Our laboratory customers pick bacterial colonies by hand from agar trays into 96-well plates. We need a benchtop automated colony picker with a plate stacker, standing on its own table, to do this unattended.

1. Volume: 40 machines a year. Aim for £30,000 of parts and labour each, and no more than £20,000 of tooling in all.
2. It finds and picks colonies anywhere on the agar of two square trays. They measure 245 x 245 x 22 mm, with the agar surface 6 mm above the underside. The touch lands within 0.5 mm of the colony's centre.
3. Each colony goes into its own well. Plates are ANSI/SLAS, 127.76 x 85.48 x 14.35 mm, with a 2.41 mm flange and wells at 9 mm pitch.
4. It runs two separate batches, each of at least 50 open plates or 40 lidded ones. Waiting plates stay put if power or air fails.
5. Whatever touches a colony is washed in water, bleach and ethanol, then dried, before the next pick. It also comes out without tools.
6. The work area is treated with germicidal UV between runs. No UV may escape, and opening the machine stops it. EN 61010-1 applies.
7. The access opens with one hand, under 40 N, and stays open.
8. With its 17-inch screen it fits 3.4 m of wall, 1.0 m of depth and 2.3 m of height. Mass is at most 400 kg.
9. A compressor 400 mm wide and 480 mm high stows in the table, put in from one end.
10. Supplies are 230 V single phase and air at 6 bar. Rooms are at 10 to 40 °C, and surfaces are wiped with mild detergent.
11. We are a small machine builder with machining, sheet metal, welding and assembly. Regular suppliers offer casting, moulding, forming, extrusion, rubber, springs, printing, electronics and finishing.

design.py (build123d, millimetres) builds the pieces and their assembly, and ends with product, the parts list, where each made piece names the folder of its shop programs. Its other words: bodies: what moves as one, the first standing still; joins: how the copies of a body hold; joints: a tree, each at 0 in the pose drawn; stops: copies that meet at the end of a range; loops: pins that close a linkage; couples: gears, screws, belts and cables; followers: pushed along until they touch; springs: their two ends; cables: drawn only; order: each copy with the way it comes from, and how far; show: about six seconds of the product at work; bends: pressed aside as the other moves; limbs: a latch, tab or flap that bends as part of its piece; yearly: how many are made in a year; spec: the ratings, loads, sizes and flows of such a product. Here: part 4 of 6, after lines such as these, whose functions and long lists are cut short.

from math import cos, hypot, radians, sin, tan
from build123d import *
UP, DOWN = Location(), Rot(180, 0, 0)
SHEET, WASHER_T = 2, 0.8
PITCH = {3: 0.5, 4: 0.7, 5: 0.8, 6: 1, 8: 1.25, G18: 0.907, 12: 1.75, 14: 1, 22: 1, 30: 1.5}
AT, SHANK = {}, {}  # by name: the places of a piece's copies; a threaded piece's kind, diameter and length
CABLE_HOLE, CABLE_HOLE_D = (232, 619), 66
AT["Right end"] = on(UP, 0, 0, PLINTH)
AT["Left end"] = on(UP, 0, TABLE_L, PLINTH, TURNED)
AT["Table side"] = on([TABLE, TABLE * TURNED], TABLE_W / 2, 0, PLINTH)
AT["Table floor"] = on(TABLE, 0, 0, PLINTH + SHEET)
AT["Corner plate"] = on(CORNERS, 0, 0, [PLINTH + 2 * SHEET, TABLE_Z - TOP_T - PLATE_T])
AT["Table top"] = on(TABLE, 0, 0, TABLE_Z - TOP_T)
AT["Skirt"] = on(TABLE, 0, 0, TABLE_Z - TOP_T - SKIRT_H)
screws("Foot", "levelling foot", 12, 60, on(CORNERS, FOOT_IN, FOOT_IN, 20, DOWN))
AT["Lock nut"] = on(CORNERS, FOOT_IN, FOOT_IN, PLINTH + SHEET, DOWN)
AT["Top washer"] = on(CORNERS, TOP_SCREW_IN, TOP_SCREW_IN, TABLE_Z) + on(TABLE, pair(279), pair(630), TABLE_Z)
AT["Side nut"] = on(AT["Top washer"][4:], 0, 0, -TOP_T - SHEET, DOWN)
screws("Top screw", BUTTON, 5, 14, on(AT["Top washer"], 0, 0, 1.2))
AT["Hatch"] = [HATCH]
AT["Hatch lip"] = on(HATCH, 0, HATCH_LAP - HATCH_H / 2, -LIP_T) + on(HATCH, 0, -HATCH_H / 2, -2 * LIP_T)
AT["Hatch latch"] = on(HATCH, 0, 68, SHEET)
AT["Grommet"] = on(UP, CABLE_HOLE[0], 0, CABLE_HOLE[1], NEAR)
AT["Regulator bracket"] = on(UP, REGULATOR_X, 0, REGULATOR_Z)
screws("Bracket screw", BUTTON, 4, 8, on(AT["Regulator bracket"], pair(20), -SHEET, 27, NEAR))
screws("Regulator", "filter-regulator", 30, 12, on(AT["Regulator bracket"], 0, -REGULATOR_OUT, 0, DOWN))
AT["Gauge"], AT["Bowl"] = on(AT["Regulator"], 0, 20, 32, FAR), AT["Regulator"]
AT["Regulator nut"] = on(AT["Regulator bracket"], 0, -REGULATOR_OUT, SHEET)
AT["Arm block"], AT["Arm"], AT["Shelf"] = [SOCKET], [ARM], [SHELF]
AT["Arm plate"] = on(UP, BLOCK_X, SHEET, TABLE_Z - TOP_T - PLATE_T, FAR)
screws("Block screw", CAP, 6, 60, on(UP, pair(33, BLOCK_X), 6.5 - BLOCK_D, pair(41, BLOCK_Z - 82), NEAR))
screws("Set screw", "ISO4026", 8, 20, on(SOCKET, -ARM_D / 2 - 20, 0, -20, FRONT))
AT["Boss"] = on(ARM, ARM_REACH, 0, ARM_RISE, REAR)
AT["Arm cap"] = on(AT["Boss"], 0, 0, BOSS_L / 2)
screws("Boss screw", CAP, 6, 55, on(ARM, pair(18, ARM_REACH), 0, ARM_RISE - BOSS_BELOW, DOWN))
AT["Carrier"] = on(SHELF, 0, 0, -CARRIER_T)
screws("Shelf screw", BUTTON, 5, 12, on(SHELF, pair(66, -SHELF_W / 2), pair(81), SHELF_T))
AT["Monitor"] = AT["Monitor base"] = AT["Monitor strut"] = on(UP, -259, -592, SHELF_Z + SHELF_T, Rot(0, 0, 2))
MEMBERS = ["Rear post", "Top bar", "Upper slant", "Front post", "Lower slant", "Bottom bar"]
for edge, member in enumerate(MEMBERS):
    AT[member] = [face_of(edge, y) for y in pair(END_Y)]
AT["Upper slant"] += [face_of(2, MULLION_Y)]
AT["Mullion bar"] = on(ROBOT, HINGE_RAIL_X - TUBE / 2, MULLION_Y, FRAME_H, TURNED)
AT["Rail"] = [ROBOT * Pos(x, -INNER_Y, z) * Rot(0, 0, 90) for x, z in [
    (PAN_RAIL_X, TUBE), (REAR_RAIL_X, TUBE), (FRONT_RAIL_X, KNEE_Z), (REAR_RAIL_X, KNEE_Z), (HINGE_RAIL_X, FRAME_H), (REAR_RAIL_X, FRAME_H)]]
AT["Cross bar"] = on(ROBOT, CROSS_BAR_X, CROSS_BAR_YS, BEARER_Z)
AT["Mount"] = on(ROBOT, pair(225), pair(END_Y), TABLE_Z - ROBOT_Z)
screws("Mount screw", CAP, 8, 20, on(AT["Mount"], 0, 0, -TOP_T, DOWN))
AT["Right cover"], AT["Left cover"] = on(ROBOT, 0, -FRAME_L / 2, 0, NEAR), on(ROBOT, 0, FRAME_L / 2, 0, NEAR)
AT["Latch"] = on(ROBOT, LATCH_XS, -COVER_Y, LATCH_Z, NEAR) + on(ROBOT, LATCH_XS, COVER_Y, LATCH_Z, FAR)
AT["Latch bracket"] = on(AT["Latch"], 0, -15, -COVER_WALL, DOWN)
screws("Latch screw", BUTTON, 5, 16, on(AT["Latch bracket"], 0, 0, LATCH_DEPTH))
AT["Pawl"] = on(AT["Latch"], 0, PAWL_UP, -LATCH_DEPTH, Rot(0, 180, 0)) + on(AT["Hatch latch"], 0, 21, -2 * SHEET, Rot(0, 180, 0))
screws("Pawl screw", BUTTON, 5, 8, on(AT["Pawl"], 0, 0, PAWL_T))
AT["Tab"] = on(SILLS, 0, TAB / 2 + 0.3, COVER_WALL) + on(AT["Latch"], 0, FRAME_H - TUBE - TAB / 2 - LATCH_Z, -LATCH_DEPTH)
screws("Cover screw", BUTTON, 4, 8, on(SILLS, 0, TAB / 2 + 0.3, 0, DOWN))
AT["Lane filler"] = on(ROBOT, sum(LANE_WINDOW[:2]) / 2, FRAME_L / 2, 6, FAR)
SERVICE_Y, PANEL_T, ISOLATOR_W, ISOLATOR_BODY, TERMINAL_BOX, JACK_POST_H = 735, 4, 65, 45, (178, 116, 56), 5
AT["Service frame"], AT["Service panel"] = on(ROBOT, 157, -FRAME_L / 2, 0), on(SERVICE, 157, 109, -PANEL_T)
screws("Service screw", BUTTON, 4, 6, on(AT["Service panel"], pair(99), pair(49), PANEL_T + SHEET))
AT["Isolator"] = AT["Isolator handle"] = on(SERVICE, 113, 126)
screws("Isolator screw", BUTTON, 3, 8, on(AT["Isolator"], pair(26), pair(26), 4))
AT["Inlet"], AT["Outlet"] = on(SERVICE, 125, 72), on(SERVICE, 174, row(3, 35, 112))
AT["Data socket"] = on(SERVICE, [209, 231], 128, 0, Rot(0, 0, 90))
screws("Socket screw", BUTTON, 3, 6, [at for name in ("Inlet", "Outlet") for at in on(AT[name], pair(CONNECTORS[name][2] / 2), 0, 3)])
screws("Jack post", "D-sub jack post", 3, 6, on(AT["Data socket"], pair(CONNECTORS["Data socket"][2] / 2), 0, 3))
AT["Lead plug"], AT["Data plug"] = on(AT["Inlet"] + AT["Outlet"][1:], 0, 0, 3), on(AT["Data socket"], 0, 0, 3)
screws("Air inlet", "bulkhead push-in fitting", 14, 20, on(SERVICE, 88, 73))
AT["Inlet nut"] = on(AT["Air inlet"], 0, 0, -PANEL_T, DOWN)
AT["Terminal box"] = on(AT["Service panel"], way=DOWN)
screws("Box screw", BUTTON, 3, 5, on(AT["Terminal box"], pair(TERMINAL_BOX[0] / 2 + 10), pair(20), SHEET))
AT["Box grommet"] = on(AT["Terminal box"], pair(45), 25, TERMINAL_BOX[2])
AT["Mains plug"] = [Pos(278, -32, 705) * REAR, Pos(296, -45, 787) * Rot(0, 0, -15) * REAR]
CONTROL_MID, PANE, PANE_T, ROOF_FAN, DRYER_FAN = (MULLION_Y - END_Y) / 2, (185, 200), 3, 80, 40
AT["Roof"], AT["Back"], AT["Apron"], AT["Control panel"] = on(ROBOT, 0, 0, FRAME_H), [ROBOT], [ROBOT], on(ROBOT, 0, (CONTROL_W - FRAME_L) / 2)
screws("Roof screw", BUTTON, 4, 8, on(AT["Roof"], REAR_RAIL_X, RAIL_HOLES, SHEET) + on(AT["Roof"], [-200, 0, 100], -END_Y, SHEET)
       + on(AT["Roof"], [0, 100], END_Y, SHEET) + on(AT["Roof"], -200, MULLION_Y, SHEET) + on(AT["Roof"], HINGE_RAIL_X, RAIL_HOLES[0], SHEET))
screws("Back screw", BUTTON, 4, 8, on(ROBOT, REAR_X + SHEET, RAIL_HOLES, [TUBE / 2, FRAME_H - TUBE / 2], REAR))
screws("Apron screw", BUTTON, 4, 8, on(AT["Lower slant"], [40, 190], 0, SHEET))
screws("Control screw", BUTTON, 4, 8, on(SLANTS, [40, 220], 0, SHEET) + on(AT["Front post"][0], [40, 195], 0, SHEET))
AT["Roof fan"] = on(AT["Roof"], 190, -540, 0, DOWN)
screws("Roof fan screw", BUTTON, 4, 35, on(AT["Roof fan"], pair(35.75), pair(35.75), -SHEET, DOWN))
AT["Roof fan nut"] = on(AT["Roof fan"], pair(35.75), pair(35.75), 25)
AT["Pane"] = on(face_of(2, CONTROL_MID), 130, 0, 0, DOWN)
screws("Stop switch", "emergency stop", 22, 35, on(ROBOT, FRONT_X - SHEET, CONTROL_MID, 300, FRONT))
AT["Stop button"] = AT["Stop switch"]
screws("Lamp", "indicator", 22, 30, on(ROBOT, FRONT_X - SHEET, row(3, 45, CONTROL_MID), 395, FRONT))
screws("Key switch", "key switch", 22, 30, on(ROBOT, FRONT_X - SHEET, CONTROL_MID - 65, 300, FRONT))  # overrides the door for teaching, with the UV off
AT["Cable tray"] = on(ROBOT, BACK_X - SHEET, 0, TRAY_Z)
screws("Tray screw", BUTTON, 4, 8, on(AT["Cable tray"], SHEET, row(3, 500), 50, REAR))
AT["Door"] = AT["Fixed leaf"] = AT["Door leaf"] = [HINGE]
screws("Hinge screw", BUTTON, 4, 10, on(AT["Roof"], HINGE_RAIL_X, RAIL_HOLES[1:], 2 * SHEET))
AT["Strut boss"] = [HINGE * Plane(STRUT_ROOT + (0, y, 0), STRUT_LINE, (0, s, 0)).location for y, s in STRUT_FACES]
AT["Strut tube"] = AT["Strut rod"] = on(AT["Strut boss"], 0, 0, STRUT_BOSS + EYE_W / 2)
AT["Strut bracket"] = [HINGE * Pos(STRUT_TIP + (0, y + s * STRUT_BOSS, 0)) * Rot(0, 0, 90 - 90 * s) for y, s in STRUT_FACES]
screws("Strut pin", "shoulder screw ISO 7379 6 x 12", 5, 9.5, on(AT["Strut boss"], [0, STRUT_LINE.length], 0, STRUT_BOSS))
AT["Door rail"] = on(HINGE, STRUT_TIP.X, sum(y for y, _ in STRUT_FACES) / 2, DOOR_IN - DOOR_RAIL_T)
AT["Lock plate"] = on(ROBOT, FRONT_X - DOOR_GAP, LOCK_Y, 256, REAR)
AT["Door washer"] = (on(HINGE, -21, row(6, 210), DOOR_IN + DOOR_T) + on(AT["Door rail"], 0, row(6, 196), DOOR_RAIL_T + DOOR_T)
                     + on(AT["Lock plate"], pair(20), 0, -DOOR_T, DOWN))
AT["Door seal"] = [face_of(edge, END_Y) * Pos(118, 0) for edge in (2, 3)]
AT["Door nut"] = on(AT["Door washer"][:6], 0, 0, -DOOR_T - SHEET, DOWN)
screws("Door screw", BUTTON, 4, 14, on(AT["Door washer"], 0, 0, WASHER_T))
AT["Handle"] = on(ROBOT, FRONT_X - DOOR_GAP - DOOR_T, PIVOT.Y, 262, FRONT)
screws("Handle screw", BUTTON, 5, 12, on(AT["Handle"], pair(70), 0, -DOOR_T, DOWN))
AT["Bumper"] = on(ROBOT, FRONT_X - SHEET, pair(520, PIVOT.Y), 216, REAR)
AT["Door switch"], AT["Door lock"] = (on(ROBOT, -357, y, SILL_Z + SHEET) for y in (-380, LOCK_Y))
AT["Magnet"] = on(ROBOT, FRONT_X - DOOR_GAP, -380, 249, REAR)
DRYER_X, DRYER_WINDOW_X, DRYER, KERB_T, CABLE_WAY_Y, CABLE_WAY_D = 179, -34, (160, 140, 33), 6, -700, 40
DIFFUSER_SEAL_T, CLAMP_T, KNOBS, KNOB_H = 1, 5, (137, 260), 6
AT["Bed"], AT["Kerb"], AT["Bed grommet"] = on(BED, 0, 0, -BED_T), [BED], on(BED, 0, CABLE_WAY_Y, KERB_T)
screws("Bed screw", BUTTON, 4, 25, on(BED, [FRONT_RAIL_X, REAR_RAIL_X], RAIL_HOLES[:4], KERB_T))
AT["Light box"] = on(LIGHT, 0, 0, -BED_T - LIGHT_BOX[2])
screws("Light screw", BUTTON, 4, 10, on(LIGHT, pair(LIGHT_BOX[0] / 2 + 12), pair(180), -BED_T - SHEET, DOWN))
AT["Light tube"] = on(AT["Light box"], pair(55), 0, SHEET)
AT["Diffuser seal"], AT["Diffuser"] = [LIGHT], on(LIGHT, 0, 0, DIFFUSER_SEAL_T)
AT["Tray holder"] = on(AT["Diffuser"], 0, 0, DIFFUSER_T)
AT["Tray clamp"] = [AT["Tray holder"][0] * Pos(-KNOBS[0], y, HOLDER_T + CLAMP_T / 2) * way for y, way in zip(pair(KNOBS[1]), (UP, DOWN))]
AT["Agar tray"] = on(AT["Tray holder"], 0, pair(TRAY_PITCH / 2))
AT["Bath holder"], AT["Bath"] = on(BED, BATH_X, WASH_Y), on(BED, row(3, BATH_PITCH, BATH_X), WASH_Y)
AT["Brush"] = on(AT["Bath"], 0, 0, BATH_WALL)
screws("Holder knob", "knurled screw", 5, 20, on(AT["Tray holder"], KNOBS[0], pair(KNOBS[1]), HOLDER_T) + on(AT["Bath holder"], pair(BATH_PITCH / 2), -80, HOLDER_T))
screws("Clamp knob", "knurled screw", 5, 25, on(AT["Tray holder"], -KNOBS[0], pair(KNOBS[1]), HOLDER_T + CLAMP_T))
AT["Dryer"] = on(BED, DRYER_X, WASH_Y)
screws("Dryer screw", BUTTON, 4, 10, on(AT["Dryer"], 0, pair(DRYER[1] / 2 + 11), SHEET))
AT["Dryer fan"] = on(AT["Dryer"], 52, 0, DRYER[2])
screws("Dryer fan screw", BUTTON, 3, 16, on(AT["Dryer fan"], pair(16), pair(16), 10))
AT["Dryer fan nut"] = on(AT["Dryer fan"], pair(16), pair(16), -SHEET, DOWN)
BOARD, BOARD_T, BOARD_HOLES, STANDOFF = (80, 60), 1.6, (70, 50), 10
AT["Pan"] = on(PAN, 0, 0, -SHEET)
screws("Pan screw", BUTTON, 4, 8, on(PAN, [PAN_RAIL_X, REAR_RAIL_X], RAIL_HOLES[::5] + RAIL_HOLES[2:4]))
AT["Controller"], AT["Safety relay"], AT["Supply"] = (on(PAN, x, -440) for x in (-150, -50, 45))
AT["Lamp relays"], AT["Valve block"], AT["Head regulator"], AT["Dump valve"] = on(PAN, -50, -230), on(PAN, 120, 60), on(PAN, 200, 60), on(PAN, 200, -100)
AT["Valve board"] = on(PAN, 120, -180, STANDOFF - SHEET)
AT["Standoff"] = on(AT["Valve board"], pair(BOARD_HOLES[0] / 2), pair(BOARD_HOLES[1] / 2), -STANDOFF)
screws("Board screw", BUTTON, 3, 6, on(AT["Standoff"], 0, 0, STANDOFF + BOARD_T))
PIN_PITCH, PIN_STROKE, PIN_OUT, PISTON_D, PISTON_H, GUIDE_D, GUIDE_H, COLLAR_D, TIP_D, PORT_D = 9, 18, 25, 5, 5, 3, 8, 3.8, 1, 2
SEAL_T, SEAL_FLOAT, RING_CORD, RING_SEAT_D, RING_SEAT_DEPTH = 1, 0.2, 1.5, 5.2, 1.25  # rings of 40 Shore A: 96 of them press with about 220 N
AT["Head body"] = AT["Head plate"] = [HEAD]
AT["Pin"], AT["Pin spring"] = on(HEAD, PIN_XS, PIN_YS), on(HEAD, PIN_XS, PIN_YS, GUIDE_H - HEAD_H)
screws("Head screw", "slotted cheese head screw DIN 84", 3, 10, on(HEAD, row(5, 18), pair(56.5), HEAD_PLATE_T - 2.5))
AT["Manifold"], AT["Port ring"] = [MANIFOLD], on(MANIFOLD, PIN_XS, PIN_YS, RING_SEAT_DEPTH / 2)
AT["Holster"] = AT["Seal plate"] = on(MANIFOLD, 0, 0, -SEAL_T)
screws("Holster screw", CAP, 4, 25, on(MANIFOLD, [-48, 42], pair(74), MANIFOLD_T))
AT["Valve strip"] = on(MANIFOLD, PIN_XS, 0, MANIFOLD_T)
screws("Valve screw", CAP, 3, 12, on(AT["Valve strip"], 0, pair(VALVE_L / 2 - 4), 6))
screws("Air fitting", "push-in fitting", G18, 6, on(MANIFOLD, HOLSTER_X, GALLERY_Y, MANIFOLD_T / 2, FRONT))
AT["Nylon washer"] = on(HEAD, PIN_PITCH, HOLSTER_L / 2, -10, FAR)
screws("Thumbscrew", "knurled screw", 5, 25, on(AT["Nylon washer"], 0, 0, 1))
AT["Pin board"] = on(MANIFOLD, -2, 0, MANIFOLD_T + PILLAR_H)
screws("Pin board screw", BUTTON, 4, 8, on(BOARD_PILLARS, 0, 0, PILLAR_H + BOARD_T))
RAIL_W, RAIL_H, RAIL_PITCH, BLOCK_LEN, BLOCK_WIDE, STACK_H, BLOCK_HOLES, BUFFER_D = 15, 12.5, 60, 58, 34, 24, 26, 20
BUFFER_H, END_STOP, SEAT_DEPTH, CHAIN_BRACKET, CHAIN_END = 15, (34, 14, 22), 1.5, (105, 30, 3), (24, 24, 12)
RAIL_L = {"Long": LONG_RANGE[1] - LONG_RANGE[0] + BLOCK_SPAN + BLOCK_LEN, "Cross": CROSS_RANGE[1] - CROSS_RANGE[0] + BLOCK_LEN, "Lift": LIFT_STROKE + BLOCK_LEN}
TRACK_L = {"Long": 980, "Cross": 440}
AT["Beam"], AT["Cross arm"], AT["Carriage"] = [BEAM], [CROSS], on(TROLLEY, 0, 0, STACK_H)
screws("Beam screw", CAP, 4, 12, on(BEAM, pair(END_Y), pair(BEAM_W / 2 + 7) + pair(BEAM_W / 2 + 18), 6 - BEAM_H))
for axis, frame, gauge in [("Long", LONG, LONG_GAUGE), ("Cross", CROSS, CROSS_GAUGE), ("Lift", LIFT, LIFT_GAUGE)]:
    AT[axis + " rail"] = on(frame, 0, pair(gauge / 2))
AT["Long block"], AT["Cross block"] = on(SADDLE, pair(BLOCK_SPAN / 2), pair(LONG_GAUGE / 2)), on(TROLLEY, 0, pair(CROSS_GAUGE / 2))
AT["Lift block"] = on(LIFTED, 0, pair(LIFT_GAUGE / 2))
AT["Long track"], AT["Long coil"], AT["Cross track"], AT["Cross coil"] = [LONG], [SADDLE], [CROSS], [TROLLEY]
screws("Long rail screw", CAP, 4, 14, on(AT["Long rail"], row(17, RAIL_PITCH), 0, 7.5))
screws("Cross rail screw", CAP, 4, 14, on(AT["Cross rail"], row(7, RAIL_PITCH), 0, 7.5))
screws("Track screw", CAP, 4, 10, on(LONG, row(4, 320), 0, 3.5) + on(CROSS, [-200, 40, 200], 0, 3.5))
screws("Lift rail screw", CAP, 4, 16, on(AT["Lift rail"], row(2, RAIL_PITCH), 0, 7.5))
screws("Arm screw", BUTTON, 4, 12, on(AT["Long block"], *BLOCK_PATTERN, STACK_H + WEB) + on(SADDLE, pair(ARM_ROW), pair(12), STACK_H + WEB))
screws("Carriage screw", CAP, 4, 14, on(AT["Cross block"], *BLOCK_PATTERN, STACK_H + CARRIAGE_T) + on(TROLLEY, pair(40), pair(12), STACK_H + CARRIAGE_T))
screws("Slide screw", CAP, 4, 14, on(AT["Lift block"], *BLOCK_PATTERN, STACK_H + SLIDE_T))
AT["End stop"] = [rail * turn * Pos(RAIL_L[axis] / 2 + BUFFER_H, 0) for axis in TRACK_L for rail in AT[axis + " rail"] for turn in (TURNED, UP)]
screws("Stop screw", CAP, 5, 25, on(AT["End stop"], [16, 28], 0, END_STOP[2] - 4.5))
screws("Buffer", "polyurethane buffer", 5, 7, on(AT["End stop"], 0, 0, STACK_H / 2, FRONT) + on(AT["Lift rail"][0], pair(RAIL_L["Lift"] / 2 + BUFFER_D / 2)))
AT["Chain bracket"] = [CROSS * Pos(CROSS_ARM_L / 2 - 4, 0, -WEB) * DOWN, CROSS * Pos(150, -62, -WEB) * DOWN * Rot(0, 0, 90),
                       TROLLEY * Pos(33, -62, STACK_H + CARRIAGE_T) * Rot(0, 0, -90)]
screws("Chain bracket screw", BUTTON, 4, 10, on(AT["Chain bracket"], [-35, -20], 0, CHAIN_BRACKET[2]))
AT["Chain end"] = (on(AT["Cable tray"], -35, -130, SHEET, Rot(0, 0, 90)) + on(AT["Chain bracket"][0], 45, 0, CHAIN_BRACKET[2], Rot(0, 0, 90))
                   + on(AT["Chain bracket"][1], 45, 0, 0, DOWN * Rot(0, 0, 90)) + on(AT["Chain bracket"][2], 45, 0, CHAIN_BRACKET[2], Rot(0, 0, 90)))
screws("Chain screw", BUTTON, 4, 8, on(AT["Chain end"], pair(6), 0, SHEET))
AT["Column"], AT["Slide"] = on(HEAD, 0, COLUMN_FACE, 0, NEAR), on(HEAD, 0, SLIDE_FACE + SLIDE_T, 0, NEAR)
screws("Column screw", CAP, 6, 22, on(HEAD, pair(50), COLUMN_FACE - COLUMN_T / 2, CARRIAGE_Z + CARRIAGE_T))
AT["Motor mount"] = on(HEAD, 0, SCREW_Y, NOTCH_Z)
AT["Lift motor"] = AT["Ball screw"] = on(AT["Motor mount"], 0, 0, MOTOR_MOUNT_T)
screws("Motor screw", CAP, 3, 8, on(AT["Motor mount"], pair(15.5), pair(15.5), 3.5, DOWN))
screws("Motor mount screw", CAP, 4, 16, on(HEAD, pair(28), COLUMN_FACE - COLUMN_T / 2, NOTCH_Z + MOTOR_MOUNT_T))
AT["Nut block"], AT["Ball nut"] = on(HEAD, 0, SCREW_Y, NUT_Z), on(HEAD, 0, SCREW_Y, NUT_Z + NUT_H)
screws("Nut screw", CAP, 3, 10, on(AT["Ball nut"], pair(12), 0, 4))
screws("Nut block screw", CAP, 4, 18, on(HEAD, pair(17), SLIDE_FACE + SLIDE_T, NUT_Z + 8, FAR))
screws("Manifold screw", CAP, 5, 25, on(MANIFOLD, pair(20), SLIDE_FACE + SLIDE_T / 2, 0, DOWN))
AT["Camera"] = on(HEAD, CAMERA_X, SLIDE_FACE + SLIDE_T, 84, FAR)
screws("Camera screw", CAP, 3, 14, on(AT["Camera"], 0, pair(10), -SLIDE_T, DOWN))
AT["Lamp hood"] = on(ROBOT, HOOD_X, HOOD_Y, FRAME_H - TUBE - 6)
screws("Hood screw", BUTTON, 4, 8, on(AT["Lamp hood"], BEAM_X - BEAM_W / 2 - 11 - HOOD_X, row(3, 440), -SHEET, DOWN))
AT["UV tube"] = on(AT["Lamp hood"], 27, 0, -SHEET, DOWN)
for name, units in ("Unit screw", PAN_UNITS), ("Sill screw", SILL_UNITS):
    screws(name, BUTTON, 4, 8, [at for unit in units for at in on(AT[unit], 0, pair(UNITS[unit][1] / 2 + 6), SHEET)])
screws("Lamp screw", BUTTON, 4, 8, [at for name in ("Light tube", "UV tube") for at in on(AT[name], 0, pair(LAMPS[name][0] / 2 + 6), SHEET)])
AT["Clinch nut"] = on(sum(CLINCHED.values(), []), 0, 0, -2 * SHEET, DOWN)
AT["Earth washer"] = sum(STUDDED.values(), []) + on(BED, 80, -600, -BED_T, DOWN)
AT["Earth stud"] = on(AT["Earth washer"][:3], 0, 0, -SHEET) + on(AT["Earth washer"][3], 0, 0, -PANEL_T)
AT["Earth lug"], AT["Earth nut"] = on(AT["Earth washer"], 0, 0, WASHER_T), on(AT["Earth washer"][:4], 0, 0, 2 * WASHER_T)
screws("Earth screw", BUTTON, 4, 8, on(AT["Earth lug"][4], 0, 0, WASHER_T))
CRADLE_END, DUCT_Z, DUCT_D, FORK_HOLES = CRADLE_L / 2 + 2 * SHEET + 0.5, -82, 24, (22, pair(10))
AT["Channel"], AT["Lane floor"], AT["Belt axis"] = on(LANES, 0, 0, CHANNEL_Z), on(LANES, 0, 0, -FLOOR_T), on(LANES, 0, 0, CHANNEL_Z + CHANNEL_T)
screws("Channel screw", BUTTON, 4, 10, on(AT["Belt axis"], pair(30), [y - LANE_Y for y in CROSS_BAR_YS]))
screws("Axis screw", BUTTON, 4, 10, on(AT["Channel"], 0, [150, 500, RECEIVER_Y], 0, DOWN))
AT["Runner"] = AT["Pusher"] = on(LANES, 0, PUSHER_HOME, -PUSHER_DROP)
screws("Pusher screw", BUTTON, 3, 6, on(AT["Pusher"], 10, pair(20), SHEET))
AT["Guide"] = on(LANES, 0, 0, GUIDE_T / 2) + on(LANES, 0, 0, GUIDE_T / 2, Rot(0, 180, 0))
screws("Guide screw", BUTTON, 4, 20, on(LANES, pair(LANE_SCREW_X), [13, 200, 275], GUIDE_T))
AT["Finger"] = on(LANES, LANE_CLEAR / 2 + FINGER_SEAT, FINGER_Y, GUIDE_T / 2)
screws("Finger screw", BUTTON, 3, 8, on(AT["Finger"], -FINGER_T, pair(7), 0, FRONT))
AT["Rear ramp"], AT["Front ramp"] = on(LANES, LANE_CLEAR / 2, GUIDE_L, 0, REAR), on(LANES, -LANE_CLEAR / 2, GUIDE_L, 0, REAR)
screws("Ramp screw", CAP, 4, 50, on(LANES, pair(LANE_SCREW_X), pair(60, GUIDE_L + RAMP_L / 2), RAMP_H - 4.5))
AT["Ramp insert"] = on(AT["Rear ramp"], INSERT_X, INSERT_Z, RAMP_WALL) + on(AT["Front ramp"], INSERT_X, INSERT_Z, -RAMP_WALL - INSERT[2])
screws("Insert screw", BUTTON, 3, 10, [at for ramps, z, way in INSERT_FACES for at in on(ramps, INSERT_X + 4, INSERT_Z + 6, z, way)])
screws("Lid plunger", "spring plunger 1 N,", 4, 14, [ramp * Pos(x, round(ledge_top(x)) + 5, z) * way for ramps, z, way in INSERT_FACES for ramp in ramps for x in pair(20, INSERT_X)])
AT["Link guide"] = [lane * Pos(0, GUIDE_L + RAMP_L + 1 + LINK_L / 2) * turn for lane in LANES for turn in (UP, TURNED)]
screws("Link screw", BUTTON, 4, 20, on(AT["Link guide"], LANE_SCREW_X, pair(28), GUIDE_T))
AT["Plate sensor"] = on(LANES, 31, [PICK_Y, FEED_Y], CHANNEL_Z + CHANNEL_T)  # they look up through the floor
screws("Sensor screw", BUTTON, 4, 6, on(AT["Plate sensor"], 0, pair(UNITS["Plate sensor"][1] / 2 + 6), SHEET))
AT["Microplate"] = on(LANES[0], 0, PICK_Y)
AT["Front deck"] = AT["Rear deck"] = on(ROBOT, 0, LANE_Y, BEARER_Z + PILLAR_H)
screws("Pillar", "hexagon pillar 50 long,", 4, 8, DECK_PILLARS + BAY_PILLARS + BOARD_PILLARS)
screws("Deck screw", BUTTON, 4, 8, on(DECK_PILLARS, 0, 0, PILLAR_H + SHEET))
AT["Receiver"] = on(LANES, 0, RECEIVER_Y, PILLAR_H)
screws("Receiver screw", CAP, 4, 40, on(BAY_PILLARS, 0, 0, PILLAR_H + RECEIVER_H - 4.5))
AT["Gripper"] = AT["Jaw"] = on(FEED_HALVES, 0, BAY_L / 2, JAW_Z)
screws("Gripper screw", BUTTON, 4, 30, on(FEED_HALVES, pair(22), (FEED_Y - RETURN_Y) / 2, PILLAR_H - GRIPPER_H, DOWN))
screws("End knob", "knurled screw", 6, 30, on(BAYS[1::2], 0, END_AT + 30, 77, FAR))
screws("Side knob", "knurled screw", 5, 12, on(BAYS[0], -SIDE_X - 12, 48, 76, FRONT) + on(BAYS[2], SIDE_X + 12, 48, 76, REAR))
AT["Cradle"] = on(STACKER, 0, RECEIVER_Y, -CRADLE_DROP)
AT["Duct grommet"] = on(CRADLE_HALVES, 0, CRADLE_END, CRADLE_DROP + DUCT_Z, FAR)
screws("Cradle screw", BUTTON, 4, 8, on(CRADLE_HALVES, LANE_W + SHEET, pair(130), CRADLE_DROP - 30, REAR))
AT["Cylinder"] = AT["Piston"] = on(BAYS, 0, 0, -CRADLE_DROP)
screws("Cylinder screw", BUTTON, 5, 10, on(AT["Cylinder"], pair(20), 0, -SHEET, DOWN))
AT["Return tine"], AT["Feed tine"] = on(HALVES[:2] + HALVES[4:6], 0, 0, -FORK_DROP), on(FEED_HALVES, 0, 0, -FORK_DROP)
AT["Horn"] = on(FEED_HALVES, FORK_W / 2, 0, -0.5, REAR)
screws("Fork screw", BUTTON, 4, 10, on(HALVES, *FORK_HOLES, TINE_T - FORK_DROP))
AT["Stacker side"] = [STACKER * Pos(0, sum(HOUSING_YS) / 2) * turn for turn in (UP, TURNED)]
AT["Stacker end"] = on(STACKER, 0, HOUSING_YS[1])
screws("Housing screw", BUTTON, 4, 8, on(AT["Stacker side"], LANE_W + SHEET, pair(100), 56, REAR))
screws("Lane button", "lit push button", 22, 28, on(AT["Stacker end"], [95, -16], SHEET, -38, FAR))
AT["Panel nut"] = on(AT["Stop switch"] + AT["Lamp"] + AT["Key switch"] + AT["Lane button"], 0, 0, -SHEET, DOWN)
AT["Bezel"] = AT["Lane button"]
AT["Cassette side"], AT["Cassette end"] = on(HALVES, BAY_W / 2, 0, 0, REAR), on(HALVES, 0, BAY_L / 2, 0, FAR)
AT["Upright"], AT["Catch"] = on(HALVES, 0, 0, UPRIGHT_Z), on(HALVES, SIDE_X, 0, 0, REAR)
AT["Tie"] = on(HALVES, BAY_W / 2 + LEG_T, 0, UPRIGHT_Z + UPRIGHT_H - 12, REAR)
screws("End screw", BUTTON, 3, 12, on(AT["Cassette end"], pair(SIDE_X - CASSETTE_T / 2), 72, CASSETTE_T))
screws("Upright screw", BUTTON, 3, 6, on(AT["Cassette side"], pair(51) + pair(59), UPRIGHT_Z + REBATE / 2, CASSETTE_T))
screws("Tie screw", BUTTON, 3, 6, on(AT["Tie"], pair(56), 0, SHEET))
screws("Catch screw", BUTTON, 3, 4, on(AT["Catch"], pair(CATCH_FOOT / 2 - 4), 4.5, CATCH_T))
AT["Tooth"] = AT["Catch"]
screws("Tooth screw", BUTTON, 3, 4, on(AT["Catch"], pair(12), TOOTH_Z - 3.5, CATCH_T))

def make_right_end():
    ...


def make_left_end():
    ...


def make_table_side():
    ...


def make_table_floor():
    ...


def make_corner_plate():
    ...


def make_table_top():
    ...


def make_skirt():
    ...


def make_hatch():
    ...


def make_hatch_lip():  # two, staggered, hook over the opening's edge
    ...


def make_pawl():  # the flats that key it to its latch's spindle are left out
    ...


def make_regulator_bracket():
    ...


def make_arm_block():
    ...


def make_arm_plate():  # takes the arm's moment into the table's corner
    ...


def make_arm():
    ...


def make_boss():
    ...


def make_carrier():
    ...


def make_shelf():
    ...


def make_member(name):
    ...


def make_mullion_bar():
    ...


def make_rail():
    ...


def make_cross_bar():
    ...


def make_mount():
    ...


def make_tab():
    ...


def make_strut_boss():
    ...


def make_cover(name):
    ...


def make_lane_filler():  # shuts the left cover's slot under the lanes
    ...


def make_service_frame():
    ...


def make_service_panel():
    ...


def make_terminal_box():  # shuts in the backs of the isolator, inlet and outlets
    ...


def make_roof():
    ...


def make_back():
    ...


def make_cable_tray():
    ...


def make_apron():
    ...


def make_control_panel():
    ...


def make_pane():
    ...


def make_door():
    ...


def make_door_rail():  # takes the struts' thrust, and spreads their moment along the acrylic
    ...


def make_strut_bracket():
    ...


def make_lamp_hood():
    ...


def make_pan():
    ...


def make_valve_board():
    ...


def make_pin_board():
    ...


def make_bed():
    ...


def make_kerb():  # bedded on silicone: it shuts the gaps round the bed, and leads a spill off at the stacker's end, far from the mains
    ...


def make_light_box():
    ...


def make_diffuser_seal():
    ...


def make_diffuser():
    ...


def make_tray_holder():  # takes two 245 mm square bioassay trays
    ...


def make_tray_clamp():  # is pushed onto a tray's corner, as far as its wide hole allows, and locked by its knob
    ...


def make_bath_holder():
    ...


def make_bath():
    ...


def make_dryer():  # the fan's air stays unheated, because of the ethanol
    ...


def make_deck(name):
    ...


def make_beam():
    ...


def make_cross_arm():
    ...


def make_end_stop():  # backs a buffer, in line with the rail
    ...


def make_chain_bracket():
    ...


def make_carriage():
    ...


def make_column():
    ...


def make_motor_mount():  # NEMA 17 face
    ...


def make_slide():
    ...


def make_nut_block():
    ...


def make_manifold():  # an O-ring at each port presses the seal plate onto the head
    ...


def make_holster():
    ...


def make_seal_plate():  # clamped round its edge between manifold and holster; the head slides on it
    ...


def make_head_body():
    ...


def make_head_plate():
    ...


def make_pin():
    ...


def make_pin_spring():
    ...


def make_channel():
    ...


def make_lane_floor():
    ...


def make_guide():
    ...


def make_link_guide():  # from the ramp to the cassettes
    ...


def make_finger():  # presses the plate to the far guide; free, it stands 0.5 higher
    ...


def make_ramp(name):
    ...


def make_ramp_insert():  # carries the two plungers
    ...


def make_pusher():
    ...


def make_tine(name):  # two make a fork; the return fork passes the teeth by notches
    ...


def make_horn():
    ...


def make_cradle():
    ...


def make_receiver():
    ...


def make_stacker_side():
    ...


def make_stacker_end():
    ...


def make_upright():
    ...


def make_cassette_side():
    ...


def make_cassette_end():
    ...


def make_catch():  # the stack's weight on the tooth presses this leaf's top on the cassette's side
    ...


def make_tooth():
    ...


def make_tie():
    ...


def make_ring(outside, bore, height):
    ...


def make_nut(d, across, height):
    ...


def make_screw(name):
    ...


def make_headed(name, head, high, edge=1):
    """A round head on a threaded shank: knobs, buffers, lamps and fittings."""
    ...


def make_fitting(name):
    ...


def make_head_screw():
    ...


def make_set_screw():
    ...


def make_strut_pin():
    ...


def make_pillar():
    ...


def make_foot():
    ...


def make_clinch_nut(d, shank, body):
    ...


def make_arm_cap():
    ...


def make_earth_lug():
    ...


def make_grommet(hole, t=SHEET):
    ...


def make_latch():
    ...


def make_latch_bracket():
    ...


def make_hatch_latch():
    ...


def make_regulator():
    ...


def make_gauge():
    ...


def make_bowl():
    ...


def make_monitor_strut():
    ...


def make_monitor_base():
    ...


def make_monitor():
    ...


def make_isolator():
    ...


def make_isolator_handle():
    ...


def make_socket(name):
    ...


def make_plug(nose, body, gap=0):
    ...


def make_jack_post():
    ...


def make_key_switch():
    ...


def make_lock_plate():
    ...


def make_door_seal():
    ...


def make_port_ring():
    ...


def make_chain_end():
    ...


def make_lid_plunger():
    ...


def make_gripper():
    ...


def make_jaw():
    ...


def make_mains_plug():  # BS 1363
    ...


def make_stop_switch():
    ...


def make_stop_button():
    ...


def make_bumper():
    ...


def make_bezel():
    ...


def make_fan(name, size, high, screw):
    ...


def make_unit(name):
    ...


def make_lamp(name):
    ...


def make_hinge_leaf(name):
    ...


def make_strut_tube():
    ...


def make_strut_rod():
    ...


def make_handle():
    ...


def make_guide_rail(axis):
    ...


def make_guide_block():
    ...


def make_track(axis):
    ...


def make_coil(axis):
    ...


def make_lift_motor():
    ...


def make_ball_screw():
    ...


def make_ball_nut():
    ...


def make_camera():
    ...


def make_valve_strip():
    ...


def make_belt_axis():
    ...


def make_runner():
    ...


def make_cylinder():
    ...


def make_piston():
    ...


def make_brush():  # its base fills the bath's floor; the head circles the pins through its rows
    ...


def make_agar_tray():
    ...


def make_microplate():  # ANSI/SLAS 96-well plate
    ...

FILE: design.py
def copies(name, piece=None):
    piece = piece or make_screw(name)
    return [at * piece for at in AT[name]]


if __name__ == "__main__":
    assembly = Compound(children=[
        *copies("Right end", make_right_end()),  # Right end
        *copies("Left end", make_left_end()),  # Left end
        *copies("Table side", make_table_side()),  # Table side
        *copies("Table floor", make_table_floor()),  # Table floor
        *copies("Corner plate", make_corner_plate()),  # Corner plate
        *copies("Table top", make_table_top()),  # Table top
        *copies("Skirt", make_skirt()),  # Skirt
        *copies("Hatch", make_hatch()),  # Hatch
        *copies("Hatch lip", make_hatch_lip()),  # Hatch lip
        *copies("Pawl", make_pawl()),  # Pawl
        *copies("Regulator bracket", make_regulator_bracket()),  # Regulator bracket
        *copies("Arm block", make_arm_block()),  # Arm block
        *copies("Arm plate", make_arm_plate()),  # Arm plate
        *copies("Arm", make_arm()),  # Arm
        *copies("Boss", make_boss()),  # Boss
        *copies("Carrier", make_carrier()),  # Carrier
        *copies("Shelf", make_shelf()),  # Shelf
        *copies("Rear post", make_member("Rear post")),  # Rear post
        *copies("Top bar", make_member("Top bar")),  # Top bar
        *copies("Upper slant", make_member("Upper slant")),  # Upper slant
        *copies("Front post", make_member("Front post")),  # Front post
        *copies("Lower slant", make_member("Lower slant")),  # Lower slant
        *copies("Bottom bar", make_member("Bottom bar")),  # Bottom bar
        *copies("Mullion bar", make_mullion_bar()),  # Mullion bar
        *copies("Rail", make_rail()),  # Rail
        *copies("Cross bar", make_cross_bar()),  # Cross bar
        *copies("Mount", make_mount()),  # Mount
        *copies("Tab", make_tab()),  # Tab
        *copies("Strut boss", make_strut_boss()),  # Strut boss
        *copies("Right cover", make_cover("Right cover")),  # Right cover
        *copies("Left cover", make_cover("Left cover")),  # Left cover
        *copies("Lane filler", make_lane_filler()),  # Lane filler
        *copies("Service frame", make_service_frame()),  # Service frame
        *copies("Service panel", make_service_panel()),  # Service panel
        *copies("Terminal box", make_terminal_box()),  # Terminal box
        *copies("Roof", make_roof()),  # Roof
        *copies("Back", make_back()),  # Back
        *copies("Cable tray", make_cable_tray()),  # Cable tray
        *copies("Apron", make_apron()),  # Apron
        *copies("Control panel", make_control_panel()),  # Control panel
        *copies("Pane", make_pane()),  # Pane
        *copies("Door", make_door()),  # Door
        *copies("Door rail", make_door_rail()),  # Door rail
        *copies("Strut bracket", make_strut_bracket()),  # Strut bracket
        *copies("Lamp hood", make_lamp_hood()),  # Lamp hood
        *copies("Pan", make_pan()),  # Pan
        *copies("Valve board", make_valve_board()),  # Valve board
        *copies("Pin board", make_pin_board()),  # Pin board
        *copies("Bed", make_bed()),  # Bed
        *copies("Kerb", make_kerb()),  # Kerb
        *copies("Light box", make_light_box()),  # Light box
        *copies("Diffuser seal", make_diffuser_seal()),  # Diffuser seal
        *copies("Diffuser", make_diffuser()),  # Diffuser
        *copies("Tray holder", make_tray_holder()),  # Tray holder
        *copies("Tray clamp", make_tray_clamp()),  # Tray clamp
        *copies("Bath holder", make_bath_holder()),  # Bath holder
        *copies("Bath", make_bath()),  # Bath
        *copies("Dryer", make_dryer()),  # Dryer
        *copies("Front deck", make_deck("Front deck")),  # Front deck
        *copies("Rear deck", make_deck("Rear deck")),  # Rear deck
        *copies("Beam", make_beam()),  # Beam
        *copies("Cross arm", make_cross_arm()),  # Cross arm
        *copies("End stop", make_end_stop()),  # End stop
        *copies("Chain bracket", make_chain_bracket()),  # Chain bracket
        *copies("Carriage", make_carriage()),  # Carriage
        *copies("Column", make_column()),  # Column
        *copies("Motor mount", make_motor_mount()),  # Motor mount
        *copies("Slide", make_slide()),  # Slide
        *copies("Nut block", make_nut_block()),  # Nut block
        *copies("Manifold", make_manifold()),  # Manifold
        *copies("Holster", make_holster()),  # Holster
        *copies("Seal plate", make_seal_plate()),  # Seal plate
        *copies("Head body", make_head_body()),  # Head body
        *copies("Head plate", make_head_plate()),  # Head plate
        *copies("Pin", make_pin()),  # Pin
        *copies("Pin spring", make_pin_spring()),  # Pin spring
        *copies("Channel", make_channel()),  # Channel
        *copies("Lane floor", make_lane_floor()),  # Lane floor
        *copies("Guide", make_guide()),  # Guide
        *copies("Link guide", make_link_guide()),  # Link guide
        *copies("Finger", make_finger()),  # Finger
        *copies("Front ramp", make_ramp("Front ramp")),  # Front ramp
        *copies("Rear ramp", make_ramp("Rear ramp")),  # Rear ramp
        *copies("Ramp insert", make_ramp_insert()),  # Ramp insert
        *copies("Pusher", make_pusher()),  # Pusher
        *copies("Return tine", make_tine("Return tine")),  # Return tine
        *copies("Feed tine", make_tine("Feed tine")),  # Feed tine
        *copies("Horn", make_horn()),  # Horn
        *copies("Cradle", make_cradle()),  # Cradle
        *copies("Receiver", make_receiver()),  # Receiver
        *copies("Stacker side", make_stacker_side()),  # Stacker side
        *copies("Stacker end", make_stacker_end()),  # Stacker end
        *copies("Upright", make_upright()),  # Upright
        *copies("Cassette side", make_cassette_side()),  # Cassette side
        *copies("Cassette end", make_cassette_end()),  # Cassette end
        *copies("Catch", make_catch()),  # Catch
        *copies("Tooth", make_tooth()),  # Tooth
        *copies("Tie", make_tie()),  # Tie
        *copies("Foot", make_foot()),  # Foot
        *copies("Lock nut", make_nut(12, 18, 6)),  # Lock nut
        *copies("Top washer", make_ring(15, 5.3, 1.2)),  # Top washer
        *copies("Side nut", make_clinch_nut(5, 6.4, 8.7)),  # Side nut
        *copies("Clinch nut", make_clinch_nut(4, 5.4, 7.9)),  # Clinch nut
        *copies("Door washer", make_ring(9, 4.3, WASHER_T)),  # Door washer
        *copies("Door nut", make_nut(4, 7, 5)),  # Door nut
        *copies("Roof fan nut", make_nut(4, 7, 5)),  # Roof fan nut
        *copies("Dryer fan nut", make_nut(3, 5.5, 2.4)),  # Dryer fan nut
        *copies("Arm cap", make_arm_cap()),  # Arm cap
        *copies("Earth stud", make_ring(4, 0, 12)),  # Earth stud
        *copies("Earth washer", make_ring(8, 4.3, WASHER_T)),  # Earth washer
        *copies("Earth lug", make_earth_lug()),  # Earth lug
        *copies("Earth nut", make_nut(4, 7, 3.2)),  # Earth nut
        *copies("Grommet", make_grommet(CABLE_HOLE_D)),  # Grommet
        *copies("Bed grommet", make_grommet(CABLE_WAY_D, KERB_T)),  # Bed grommet
        *copies("Box grommet", make_grommet(DUCT_D)),  # Box grommet
        *copies("Duct grommet", make_grommet(DUCT_D)),  # Duct grommet
        *copies("Hatch latch", make_hatch_latch()),  # Hatch latch
        *copies("Latch", make_latch()),  # Latch
        *copies("Latch bracket", make_latch_bracket()),  # Latch bracket
        *copies("Regulator", make_regulator()),  # Regulator
        *copies("Gauge", make_gauge()),  # Gauge
        *copies("Bowl", make_bowl()),  # Bowl
        *copies("Regulator nut", make_ring(38, 30, 6)),  # Regulator nut
        *copies("Set screw", make_set_screw()),  # Set screw
        *copies("Monitor", make_monitor()),  # Monitor
        *copies("Monitor base", make_monitor_base()),  # Monitor base
        *copies("Monitor strut", make_monitor_strut()),  # Monitor strut
        *copies("Isolator", make_isolator()),  # Isolator
        *copies("Isolator handle", make_isolator_handle()),  # Isolator handle
        *copies("Inlet", make_socket("Inlet")),  # Inlet
        *copies("Outlet", make_socket("Outlet")),  # Outlet
        *copies("Data socket", make_socket("Data socket")),  # Data socket
        *copies("Lead plug", make_plug((24, 16), (28, 24))),  # Lead plug
        *copies("Data plug", make_plug((38, 8), (53, 15), JACK_POST_H)),  # Data plug
        *copies("Jack post", make_jack_post()),  # Jack post
        *copies("Mains plug", make_mains_plug()),  # Mains plug
        *copies("Air inlet", make_fitting("Air inlet")),  # Air inlet
        *copies("Inlet nut", make_nut(14, 17, 4)),  # Inlet nut
        *copies("Stop switch", make_stop_switch()),  # Stop switch
        *copies("Stop button", make_stop_button()),  # Stop button
        *copies("Lamp", make_headed("Lamp", 28, 8, 4)),  # Lamp
        *copies("Key switch", make_key_switch()),  # Key switch
        *copies("Lane button", make_headed("Lane button", 22, 3)),  # Lane button
        *copies("Bezel", make_bezel()),  # Bezel
        *copies("Panel nut", make_ring(29, 22, 6)),  # Panel nut
        *copies("Roof fan", make_fan("Roof fan", ROOF_FAN, 25, "Roof fan screw")),  # Roof fan
        *copies("Dryer fan", make_fan("Dryer fan", DRYER_FAN, 10, "Dryer fan screw")),  # Dryer fan
        *copies("Fixed leaf", make_hinge_leaf("Fixed leaf")),  # Fixed leaf
        *copies("Door leaf", make_hinge_leaf("Door leaf")),  # Door leaf
        *copies("Strut tube", make_strut_tube()),  # Strut tube
        *copies("Strut rod", make_strut_rod()),  # Strut rod
        *copies("Strut pin", make_strut_pin()),  # Strut pin
        *copies("Handle", make_handle()),  # Handle
        *copies("Bumper", make_bumper()),  # Bumper
        *copies("Magnet", make_ring(10, 0, 15)),  # Magnet
        *copies("Lock plate", make_lock_plate()),  # Lock plate
        *copies("Door seal", make_door_seal()),  # Door seal
        *copies("Supply", make_unit("Supply")),  # Supply
        *copies("Controller", make_unit("Controller")),  # Controller
        *copies("Safety relay", make_unit("Safety relay")),  # Safety relay
        *copies("Valve block", make_unit("Valve block")),  # Valve block
        *copies("Dump valve", make_unit("Dump valve")),  # Dump valve
        *copies("Lamp relays", make_unit("Lamp relays")),  # Lamp relays
        *copies("Head regulator", make_unit("Head regulator")),  # Head regulator
        *copies("Door switch", make_unit("Door switch")),  # Door switch
        *copies("Door lock", make_unit("Door lock")),  # Door lock
        *copies("Plate sensor", make_unit("Plate sensor")),  # Plate sensor
        *copies("Light tube", make_lamp("Light tube")),  # Light tube
        *copies("UV tube", make_lamp("UV tube")),  # UV tube
        *copies("Standoff", make_ring(4.2, 3, STANDOFF)),  # Standoff
        *copies("Brush", make_brush()),  # Brush
        *copies("Agar tray", make_agar_tray()),  # Agar tray
        *copies("Microplate", make_microplate()),  # Microplate
        *copies("Holder knob", make_headed("Holder knob", 16, KNOB_H)),  # Holder knob
        *copies("Clamp knob", make_headed("Clamp knob", 16, KNOB_H)),  # Clamp knob
        *copies("Long rail", make_guide_rail("Long")),  # Long rail
        *copies("Cross rail", make_guide_rail("Cross")),  # Cross rail
        *copies("Lift rail", make_guide_rail("Lift")),  # Lift rail
        *copies("Long block", make_guide_block()),  # Long block
        *copies("Cross block", make_guide_block()),  # Cross block
        *copies("Lift block", make_guide_block()),  # Lift block
        *copies("Long track", make_track("Long")),  # Long track
        *copies("Cross track", make_track("Cross")),  # Cross track
        *copies("Long coil", make_coil("Long")),  # Long coil
        *copies("Cross coil", make_coil("Cross")),  # Cross coil
        *copies("Buffer", make_headed("Buffer", BUFFER_D, BUFFER_H, 2)),  # Buffer
        *copies("Chain end", make_chain_end()),  # Chain end
        *copies("Lift motor", make_lift_motor()),  # Lift motor
        *copies("Ball screw", make_ball_screw()),  # Ball screw
        *copies("Ball nut", make_ball_nut()),  # Ball nut
        *copies("Camera", make_camera()),  # Camera
        *copies("Valve strip", make_valve_strip()),  # Valve strip
        *copies("Port ring", make_port_ring()),  # Port ring
        *copies("Air fitting", make_fitting("Air fitting")),  # Air fitting
        *copies("Head screw", make_head_screw()),  # Head screw
        *copies("Thumbscrew", make_headed("Thumbscrew", 20, 10)),  # Thumbscrew

        *copies("Nylon washer", make_ring(10, 5.3, 1)),  # Nylon washer
        *copies("Belt axis", make_belt_axis()),  # Belt axis
        *copies("Runner", make_runner()),  # Runner
        *copies("Cylinder", make_cylinder()),  # Cylinder
        *copies("Piston", make_piston()),  # Piston
        *copies("Gripper", make_gripper()),  # Gripper
        *copies("Jaw", make_jaw()),  # Jaw
        *copies("Lid plunger", make_lid_plunger()),  # Lid plunger
        *copies("Pillar", make_pillar()),  # Pillar
        *copies("End knob", make_headed("End knob", 20, 12, 2)),  # End knob
        *copies("Side knob", make_headed("Side knob", 18, 12)),  # Side knob
        *copies("Top screw"),  # Top screw
        *copies("Bracket screw"),  # Bracket screw
        *copies("Block screw"),  # Block screw
        *copies("Boss screw"),  # Boss screw
        *copies("Shelf screw"),  # Shelf screw
        *copies("Mount screw"),  # Mount screw
        *copies("Latch screw"),  # Latch screw
        *copies("Pawl screw"),  # Pawl screw
        *copies("Cover screw"),  # Cover screw
        *copies("Service screw"),  # Service screw
        *copies("Isolator screw"),  # Isolator screw
        *copies("Socket screw"),  # Socket screw
        *copies("Box screw"),  # Box screw
        *copies("Roof screw"),  # Roof screw
        *copies("Back screw"),  # Back screw
        *copies("Apron screw"),  # Apron screw
        *copies("Control screw"),  # Control screw
        *copies("Roof fan screw"),  # Roof fan screw
        *copies("Tray screw"),  # Tray screw
        *copies("Hinge screw"),  # Hinge screw
        *copies("Door screw"),  # Door screw
        *copies("Handle screw"),  # Handle screw
        *copies("Bed screw"),  # Bed screw
        *copies("Light screw"),  # Light screw
        *copies("Dryer screw"),  # Dryer screw
        *copies("Dryer fan screw"),  # Dryer fan screw
        *copies("Pan screw"),  # Pan screw
        *copies("Board screw"),  # Board screw
        *copies("Holster screw"),  # Holster screw
        *copies("Valve screw"),  # Valve screw
        *copies("Pin board screw"),  # Pin board screw
        *copies("Beam screw"),  # Beam screw
        *copies("Long rail screw"),  # Long rail screw
        *copies("Cross rail screw"),  # Cross rail screw
        *copies("Track screw"),  # Track screw
        *copies("Stop screw"),  # Stop screw
        *copies("Chain bracket screw"),  # Chain bracket screw
        *copies("Chain screw"),  # Chain screw
        *copies("Lift rail screw"),  # Lift rail screw
        *copies("Arm screw"),  # Arm screw
        *copies("Carriage screw"),  # Carriage screw
        *copies("Slide screw"),  # Slide screw
        *copies("Column screw"),  # Column screw
        *copies("Motor screw"),  # Motor screw
        *copies("Motor mount screw"),  # Motor mount screw
        *copies("Nut screw"),  # Nut screw
        *copies("Nut block screw"),  # Nut block screw
        *copies("Manifold screw"),  # Manifold screw
        *copies("Camera screw"),  # Camera screw
        *copies("Hood screw"),  # Hood screw
        *copies("Unit screw"),  # Unit screw
        *copies("Sill screw"),  # Sill screw
        *copies("Earth screw"),  # Earth screw
        *copies("Lamp screw"),  # Lamp screw
        *copies("Channel screw"),  # Channel screw
        *copies("Axis screw"),  # Axis screw
        *copies("Pusher screw"),  # Pusher screw
        *copies("Guide screw"),  # Guide screw
        *copies("Finger screw"),  # Finger screw
        *copies("Ramp screw"),  # Ramp screw
        *copies("Insert screw"),  # Insert screw
        *copies("Link screw"),  # Link screw
        *copies("Sensor screw"),  # Sensor screw
        *copies("Gripper screw"),  # Gripper screw
        *copies("Deck screw"),  # Deck screw
        *copies("Receiver screw"),  # Receiver screw
        *copies("Cradle screw"),  # Cradle screw
        *copies("Cylinder screw"),  # Cylinder screw
        *copies("Fork screw"),  # Fork screw
        *copies("Housing screw"),  # Housing screw
        *copies("End screw"),  # End screw
        *copies("Upright screw"),  # Upright screw
        *copies("Tie screw"),  # Tie screw
        *copies("Catch screw"),  # Catch screw
        *copies("Tooth screw"),  # Tooth screw
    ])

STEEL, TUBING, ALLOY, PROFILE, STAINLESS = "steel DC01", "mild steel S235", "aluminium 6061-T6", "aluminium 6063-T6", "stainless steel 304"
BLACK, GREY, WHITE, ANODISED = "#121316 paint", "#a9adb3 paint", "#ecebe6 paint", "aluminium"
MADE = [
    (STEEL, BLACK, ["Right end", "Left end", "Table side", "Table floor", "Hatch", "Hatch lip", "Regulator bracket", "Service frame", "Cable tray", "Cradle",
                    "Lane filler", "Chain bracket"]),
    (TUBING, BLACK, [*MEMBERS, "Mullion bar", "Rail", "Cross bar", "Mount", "Strut boss", "Skirt", "Corner plate", "Arm plate", "Table top", "Tab",
                     "Service panel", "Strut bracket", "Door rail"]),
    (STEEL, GREY, ["Roof", "Back", "Apron", "Lamp hood", "Stacker side", "Stacker end"]),
    (STEEL, WHITE, ["Front deck", "Rear deck", "Light box"]),
    (STEEL, "#4a2478 paint", ["Control panel"]),
    (STEEL, "zinc steel", ["Pawl", "Pan", "Terminal box"]),
    (TUBING, "zinc steel", ["Channel"]),
    (ALLOY, BLACK, ["Arm block", "Boss", "Carrier", "Shelf"]),
    (ALLOY, "#6c6d70 paint", ["Bed", "Kerb", "Cassette side", "Cassette end"]),
    (ALLOY, ANODISED, ["Carriage", "Column", "Motor mount", "Slide", "Nut block", "Manifold", "Holster", "Head body", "Head plate", "Front ramp", "Rear ramp",
                       "Receiver", "Tie", "End stop"]),
    (PROFILE, BLACK, ["Beam", "Cross arm"]),
    (PROFILE, ANODISED, ["Upright"]),
    (STAINLESS, "chrome", ["Arm"]),
    (STAINLESS, "stainless steel", ["Dryer", "Lane floor", "Pusher", "Return tine", "Feed tine", "Horn", "Pin spring"]),
    ("stainless steel 316", "stainless steel", ["Pin"]),
    ("stainless spring steel 301", "stainless steel", ["Catch"]),
    ("phosphor bronze", "phosphor bronze", ["Finger"]),
    ("ABS", "#a9adb3 plastic", ["Right cover", "Left cover"]),
    ("PP", "white plastic", ["Bath", "Bath holder"]),
    ("acetal (POM)", "black plastic", ["Guide", "Link guide", "Ramp insert"]),
    ("acetal (POM)", "#e9e2c4 plastic", ["Tooth"]),
    ("acrylic", "#33261c plastic", ["Door", "Pane"]),
    ("acrylic", "white plastic", ["Diffuser"]),
    ("acrylic", "clear", ["Tray holder", "Tray clamp"]),
    ("PET", "white plastic", ["Seal plate"]),
    ("silicone", "white plastic", ["Diffuser seal"]),
    ("FR4", "green plastic", ["Valve board", "Pin board"]),
]
BOUGHT = {  # what is bought, and the finish of each of its parts
    "ISO4035 M12": {"Lock nut": "zinc steel"},
    "ISO4032 M4": {"Earth nut": "zinc steel"},
    "ISO10511 M4": {"Door nut": "stainless steel", "Roof fan nut": "stainless steel"},
    "ISO4032 M3": {"Dryer fan nut": "stainless steel"},
    f"ORING {PORT_D}x{RING_CORD}": {"Port ring": "black rubber"},
    "self-adhesive foam strip 12 x 4": {"Door seal": "black rubber"},
    "CLINCH M5": {"Side nut": "zinc steel"},
    "CLINCH M4": {"Clinch nut": "zinc steel"},
    "NYLON M4": {"Door washer": "black plastic"},
    "STUD M4x12": {"Earth stud": "zinc steel"},
    "serrated lock washer M4": {"Earth washer": "zinc steel"},
    "crimped ring terminal M4": {"Earth lug": "brass"},
    "ribbed tube plug 38": {"Arm cap": "black plastic"},
    "NYLON M5": {"Nylon washer": "white plastic"},
    "FOOT 10x2": {"Bumper": "black rubber"},
    "MAGNET 10x15": {"Magnet": "nickel"},
    f"STANDOFF M3x{STANDOFF}": {"Standoff": "zinc steel"},
    "large washer DIN 9021 M5": {"Top washer": "stainless steel"},
    **{f"rubber grommet {d}": {name: "black rubber"} for name, d in [("Grommet", CABLE_HOLE_D), ("Bed grommet", CABLE_WAY_D), ("Duct grommet", DUCT_D)]},
    f"rubber cable grommet {DUCT_D}, with membrane": {"Box grommet": "black rubber"},
    "end link of an energy chain 24 x 12, with strain relief": {"Chain end": "black plastic"},
    "flush lever latch 21 x 77": {"Hatch latch": "black plastic"},
    "flush lever latch with lock 52 x 108": {"Latch": "black plastic"},
    "mounting bracket of the lever latch": {"Latch bracket": "brass"},
    "filter-regulator 10 bar with 6 mm push-in ports": {"Regulator": "#34363a paint"},
    "polycarbonate filter bowl with drain": {"Bowl": "clear"},
    "pressure gauge 10 bar G1/8": {"Gauge": "white plastic"},
    "17 inch monitor 230 V 25 W on its stand": {"Monitor": "black plastic", "Monitor base": "black plastic", "Monitor strut": "aluminium"},
    "rotary isolator switch, two poles, 230 V 20 A": {"Isolator": "#e8b818 plastic", "Isolator handle": "#c8202e plastic"},
    "mains inlet C14 with fuse T6.3A": {"Inlet": "black plastic"},
    "mains outlet C13": {"Outlet": "black plastic"},
    "D-sub 25 socket": {"Data socket": "zinc steel"},
    "moulded IEC lead plug": {"Lead plug": "black plastic"},
    "D-sub 25 plug with hood": {"Data plug": "nickel"},
    "mains plug BS 1363": {"Mains plug": "black plastic"},
    "emergency stop switch 22 mm, latching, 24 V": {"Stop switch": "#e8b818 plastic", "Stop button": "#c8202e plastic"},
    "LED indicator 22 mm 24 V 0.5 W": {"Lamp": "green plastic"},
    "key switch 22 mm 24 V, with sounder": {"Key switch": "black plastic"},
    "lit push button 22 mm 24 V 0.5 W": {"Lane button": "#d01818 plastic", "Bezel": "aluminium"},
    "fan 80 mm 24 V 2 W": {"Roof fan": "black plastic"},
    "fan 40 mm 24 V 1 W": {"Dryer fan": "black plastic"},
    "continuous steel hinge 70 x 2": {"Fixed leaf": BLACK, "Door leaf": BLACK},
    "gas strut 150 N with eyes": {"Strut tube": BLACK, "Strut rod": "chrome"},
    "bow handle 140 with M5 brass inserts": {"Handle": "black plastic"},
    "enclosed power supply 230 V to 24 V 320 W": {"Supply": "aluminium"},
    "five-axis servo controller 24 V with field bus and I/O": {"Controller": "aluminium"},
    "safety relay 24 V": {"Safety relay": "#e8b818 plastic"},
    "module of two relays 24 V, contacts 230 V 6 A": {"Lamp relays": "#2858a8 plastic"},
    "miniature air regulator, set to 2 bar": {"Head regulator": "#34363a paint"},
    "manifold of four 3/2 solenoid valves 24 V 1 W, with throttles": {"Valve block": "aluminium"},
    "3/2 safety dump valve 24 V 2 W, vents without power": {"Dump valve": "#34363a paint"},
    "magnetic safety switch 24 V": {"Door switch": "#c8202e plastic"},
    "magnetic guard lock 24 V 5 W with coded safety switch": {"Door lock": "#c8202e plastic"},
    "coded armature of the guard lock": {"Lock plate": "nickel"},
    "reflective photoelectric sensor 24 V 0.5 W": {"Plate sensor": "black plastic"},
    "fluorescent batten 230 V 13 W": {"Light tube": "white plastic"},
    "germicidal UV batten 230 V 30 W": {"UV tube": "clear"},
    "nylon bristle brush 79 x 119": {"Brush": "white plastic"},
    "square bioassay tray 245 with agar": {"Agar tray": "clear"},
    "96-well microplate": {"Microplate": "clear"},
    **{f"ball guide size 15, {length:g} long": {axis + " rail": "steel", axis + " block": "steel"} for axis, length in RAIL_L.items()},
    **{f"flat linear motor 24 V 30 W 60 N with encoder and home sensor, {length} long": {axis + " track": "nickel", axis + " coil": "black plastic"}
       for axis, length in TRACK_L.items()},
    "NEMA 17 servo motor 24 V 20 W with brake and ball screw 8 x 5": {"Lift motor": BLACK, "Ball screw": "steel"},
    "flanged ball nut 8 x 5": {"Ball nut": "steel"},
    "CCD camera 24 V 2 W with 16 mm lens": {"Camera": BLACK},
    "strip of twelve 3/2 solenoid valves at 9 mm, 24 V 0.5 W, with port gasket": {"Valve strip": "#2858a8 plastic"},
    "belt-driven linear axis with stepper motor 24 V 10 W, encoder and home sensor": {"Belt axis": "aluminium", "Runner": "aluminium"},
    "guided electric cylinder, 40 stroke, 120 N, self-locking, 24 V 10 W with bus drive, encoder and home sensor": {"Cylinder": "aluminium", "Piston": "stainless steel"},
    "flat air clamp 12 x 3, spring return, with rubber-faced jaw": {"Gripper": "aluminium", "Jaw": "black plastic"},
    "panel nut M30 x 1.5": {"Regulator nut": "black plastic"},
    "panel nut M22 x 1": {"Panel nut": "black plastic"},
    "panel nut M14 x 1": {"Inlet nut": "nickel"},
}
DARK = {"Foot": "black plastic", "Buffer": "black rubber", "End knob": "black plastic", "Holder knob": "white plastic", "Clamp knob": "white plastic",
        "Air inlet": "#2858a8 plastic"}


def thread(male, d, start, end, pitch=None, at=UP):
    return {"male": male, "d": d, "pitch": pitch or PITCH[d], "from": (at * Pos(0, 0, start)).position, "to": (at * Pos(0, 0, end)).position}


def names(*pieces):
    return [f"{piece}-{i + 1}" for piece in pieces for i in range(len(AT[piece]))]


def spot(name, x=0, y=0, z=0):
    """A point of a copy."""
    piece, number = name.rsplit("-", 1)
    return (AT[piece][int(number) - 1] * Pos(x, y, z)).position


def out_of(name):
    """The z axis of a copy."""
    return [round(v, 5) + 0 for v in spot(name, z=1) - spot(name)]


def put(*pieces, way=None, travel=60, path=None):
    """Steps that put in each piece's copies: along a path, from the given side, or else along their own z axes."""
    steps = {}
    for piece in pieces:
        for copy in names(piece) if piece in AT else [piece]:
            steps.setdefault((piece, *(path or way or out_of(copy))), []).append(copy)
    return [step for (_, *side), group in steps.items() for step in unit(group, side, travel, path)]


def unit(parts, way=None, travel=60, path=None):
    return [{"put": parts, "path": path} if path else {"put": parts, "from": way, "travel": travel}]


def aside(group, steps, way=None, travel=60, path=None):
    return [{"group": group, "steps": steps}, *unit(["@" + group], way, travel, path)]


def joined(kind, first, second):
    return [[a, b, kind] for a, b in zip(first, second * len(first) if len(second) == 1 else second)]


def joint(name, kind, base, at, axis, limits=None, **more):
    return {"name": name, "type": kind, "on": base, "moves": name, "at": at, "axis": axis, **({"range": limits} if limits else {}), **more}
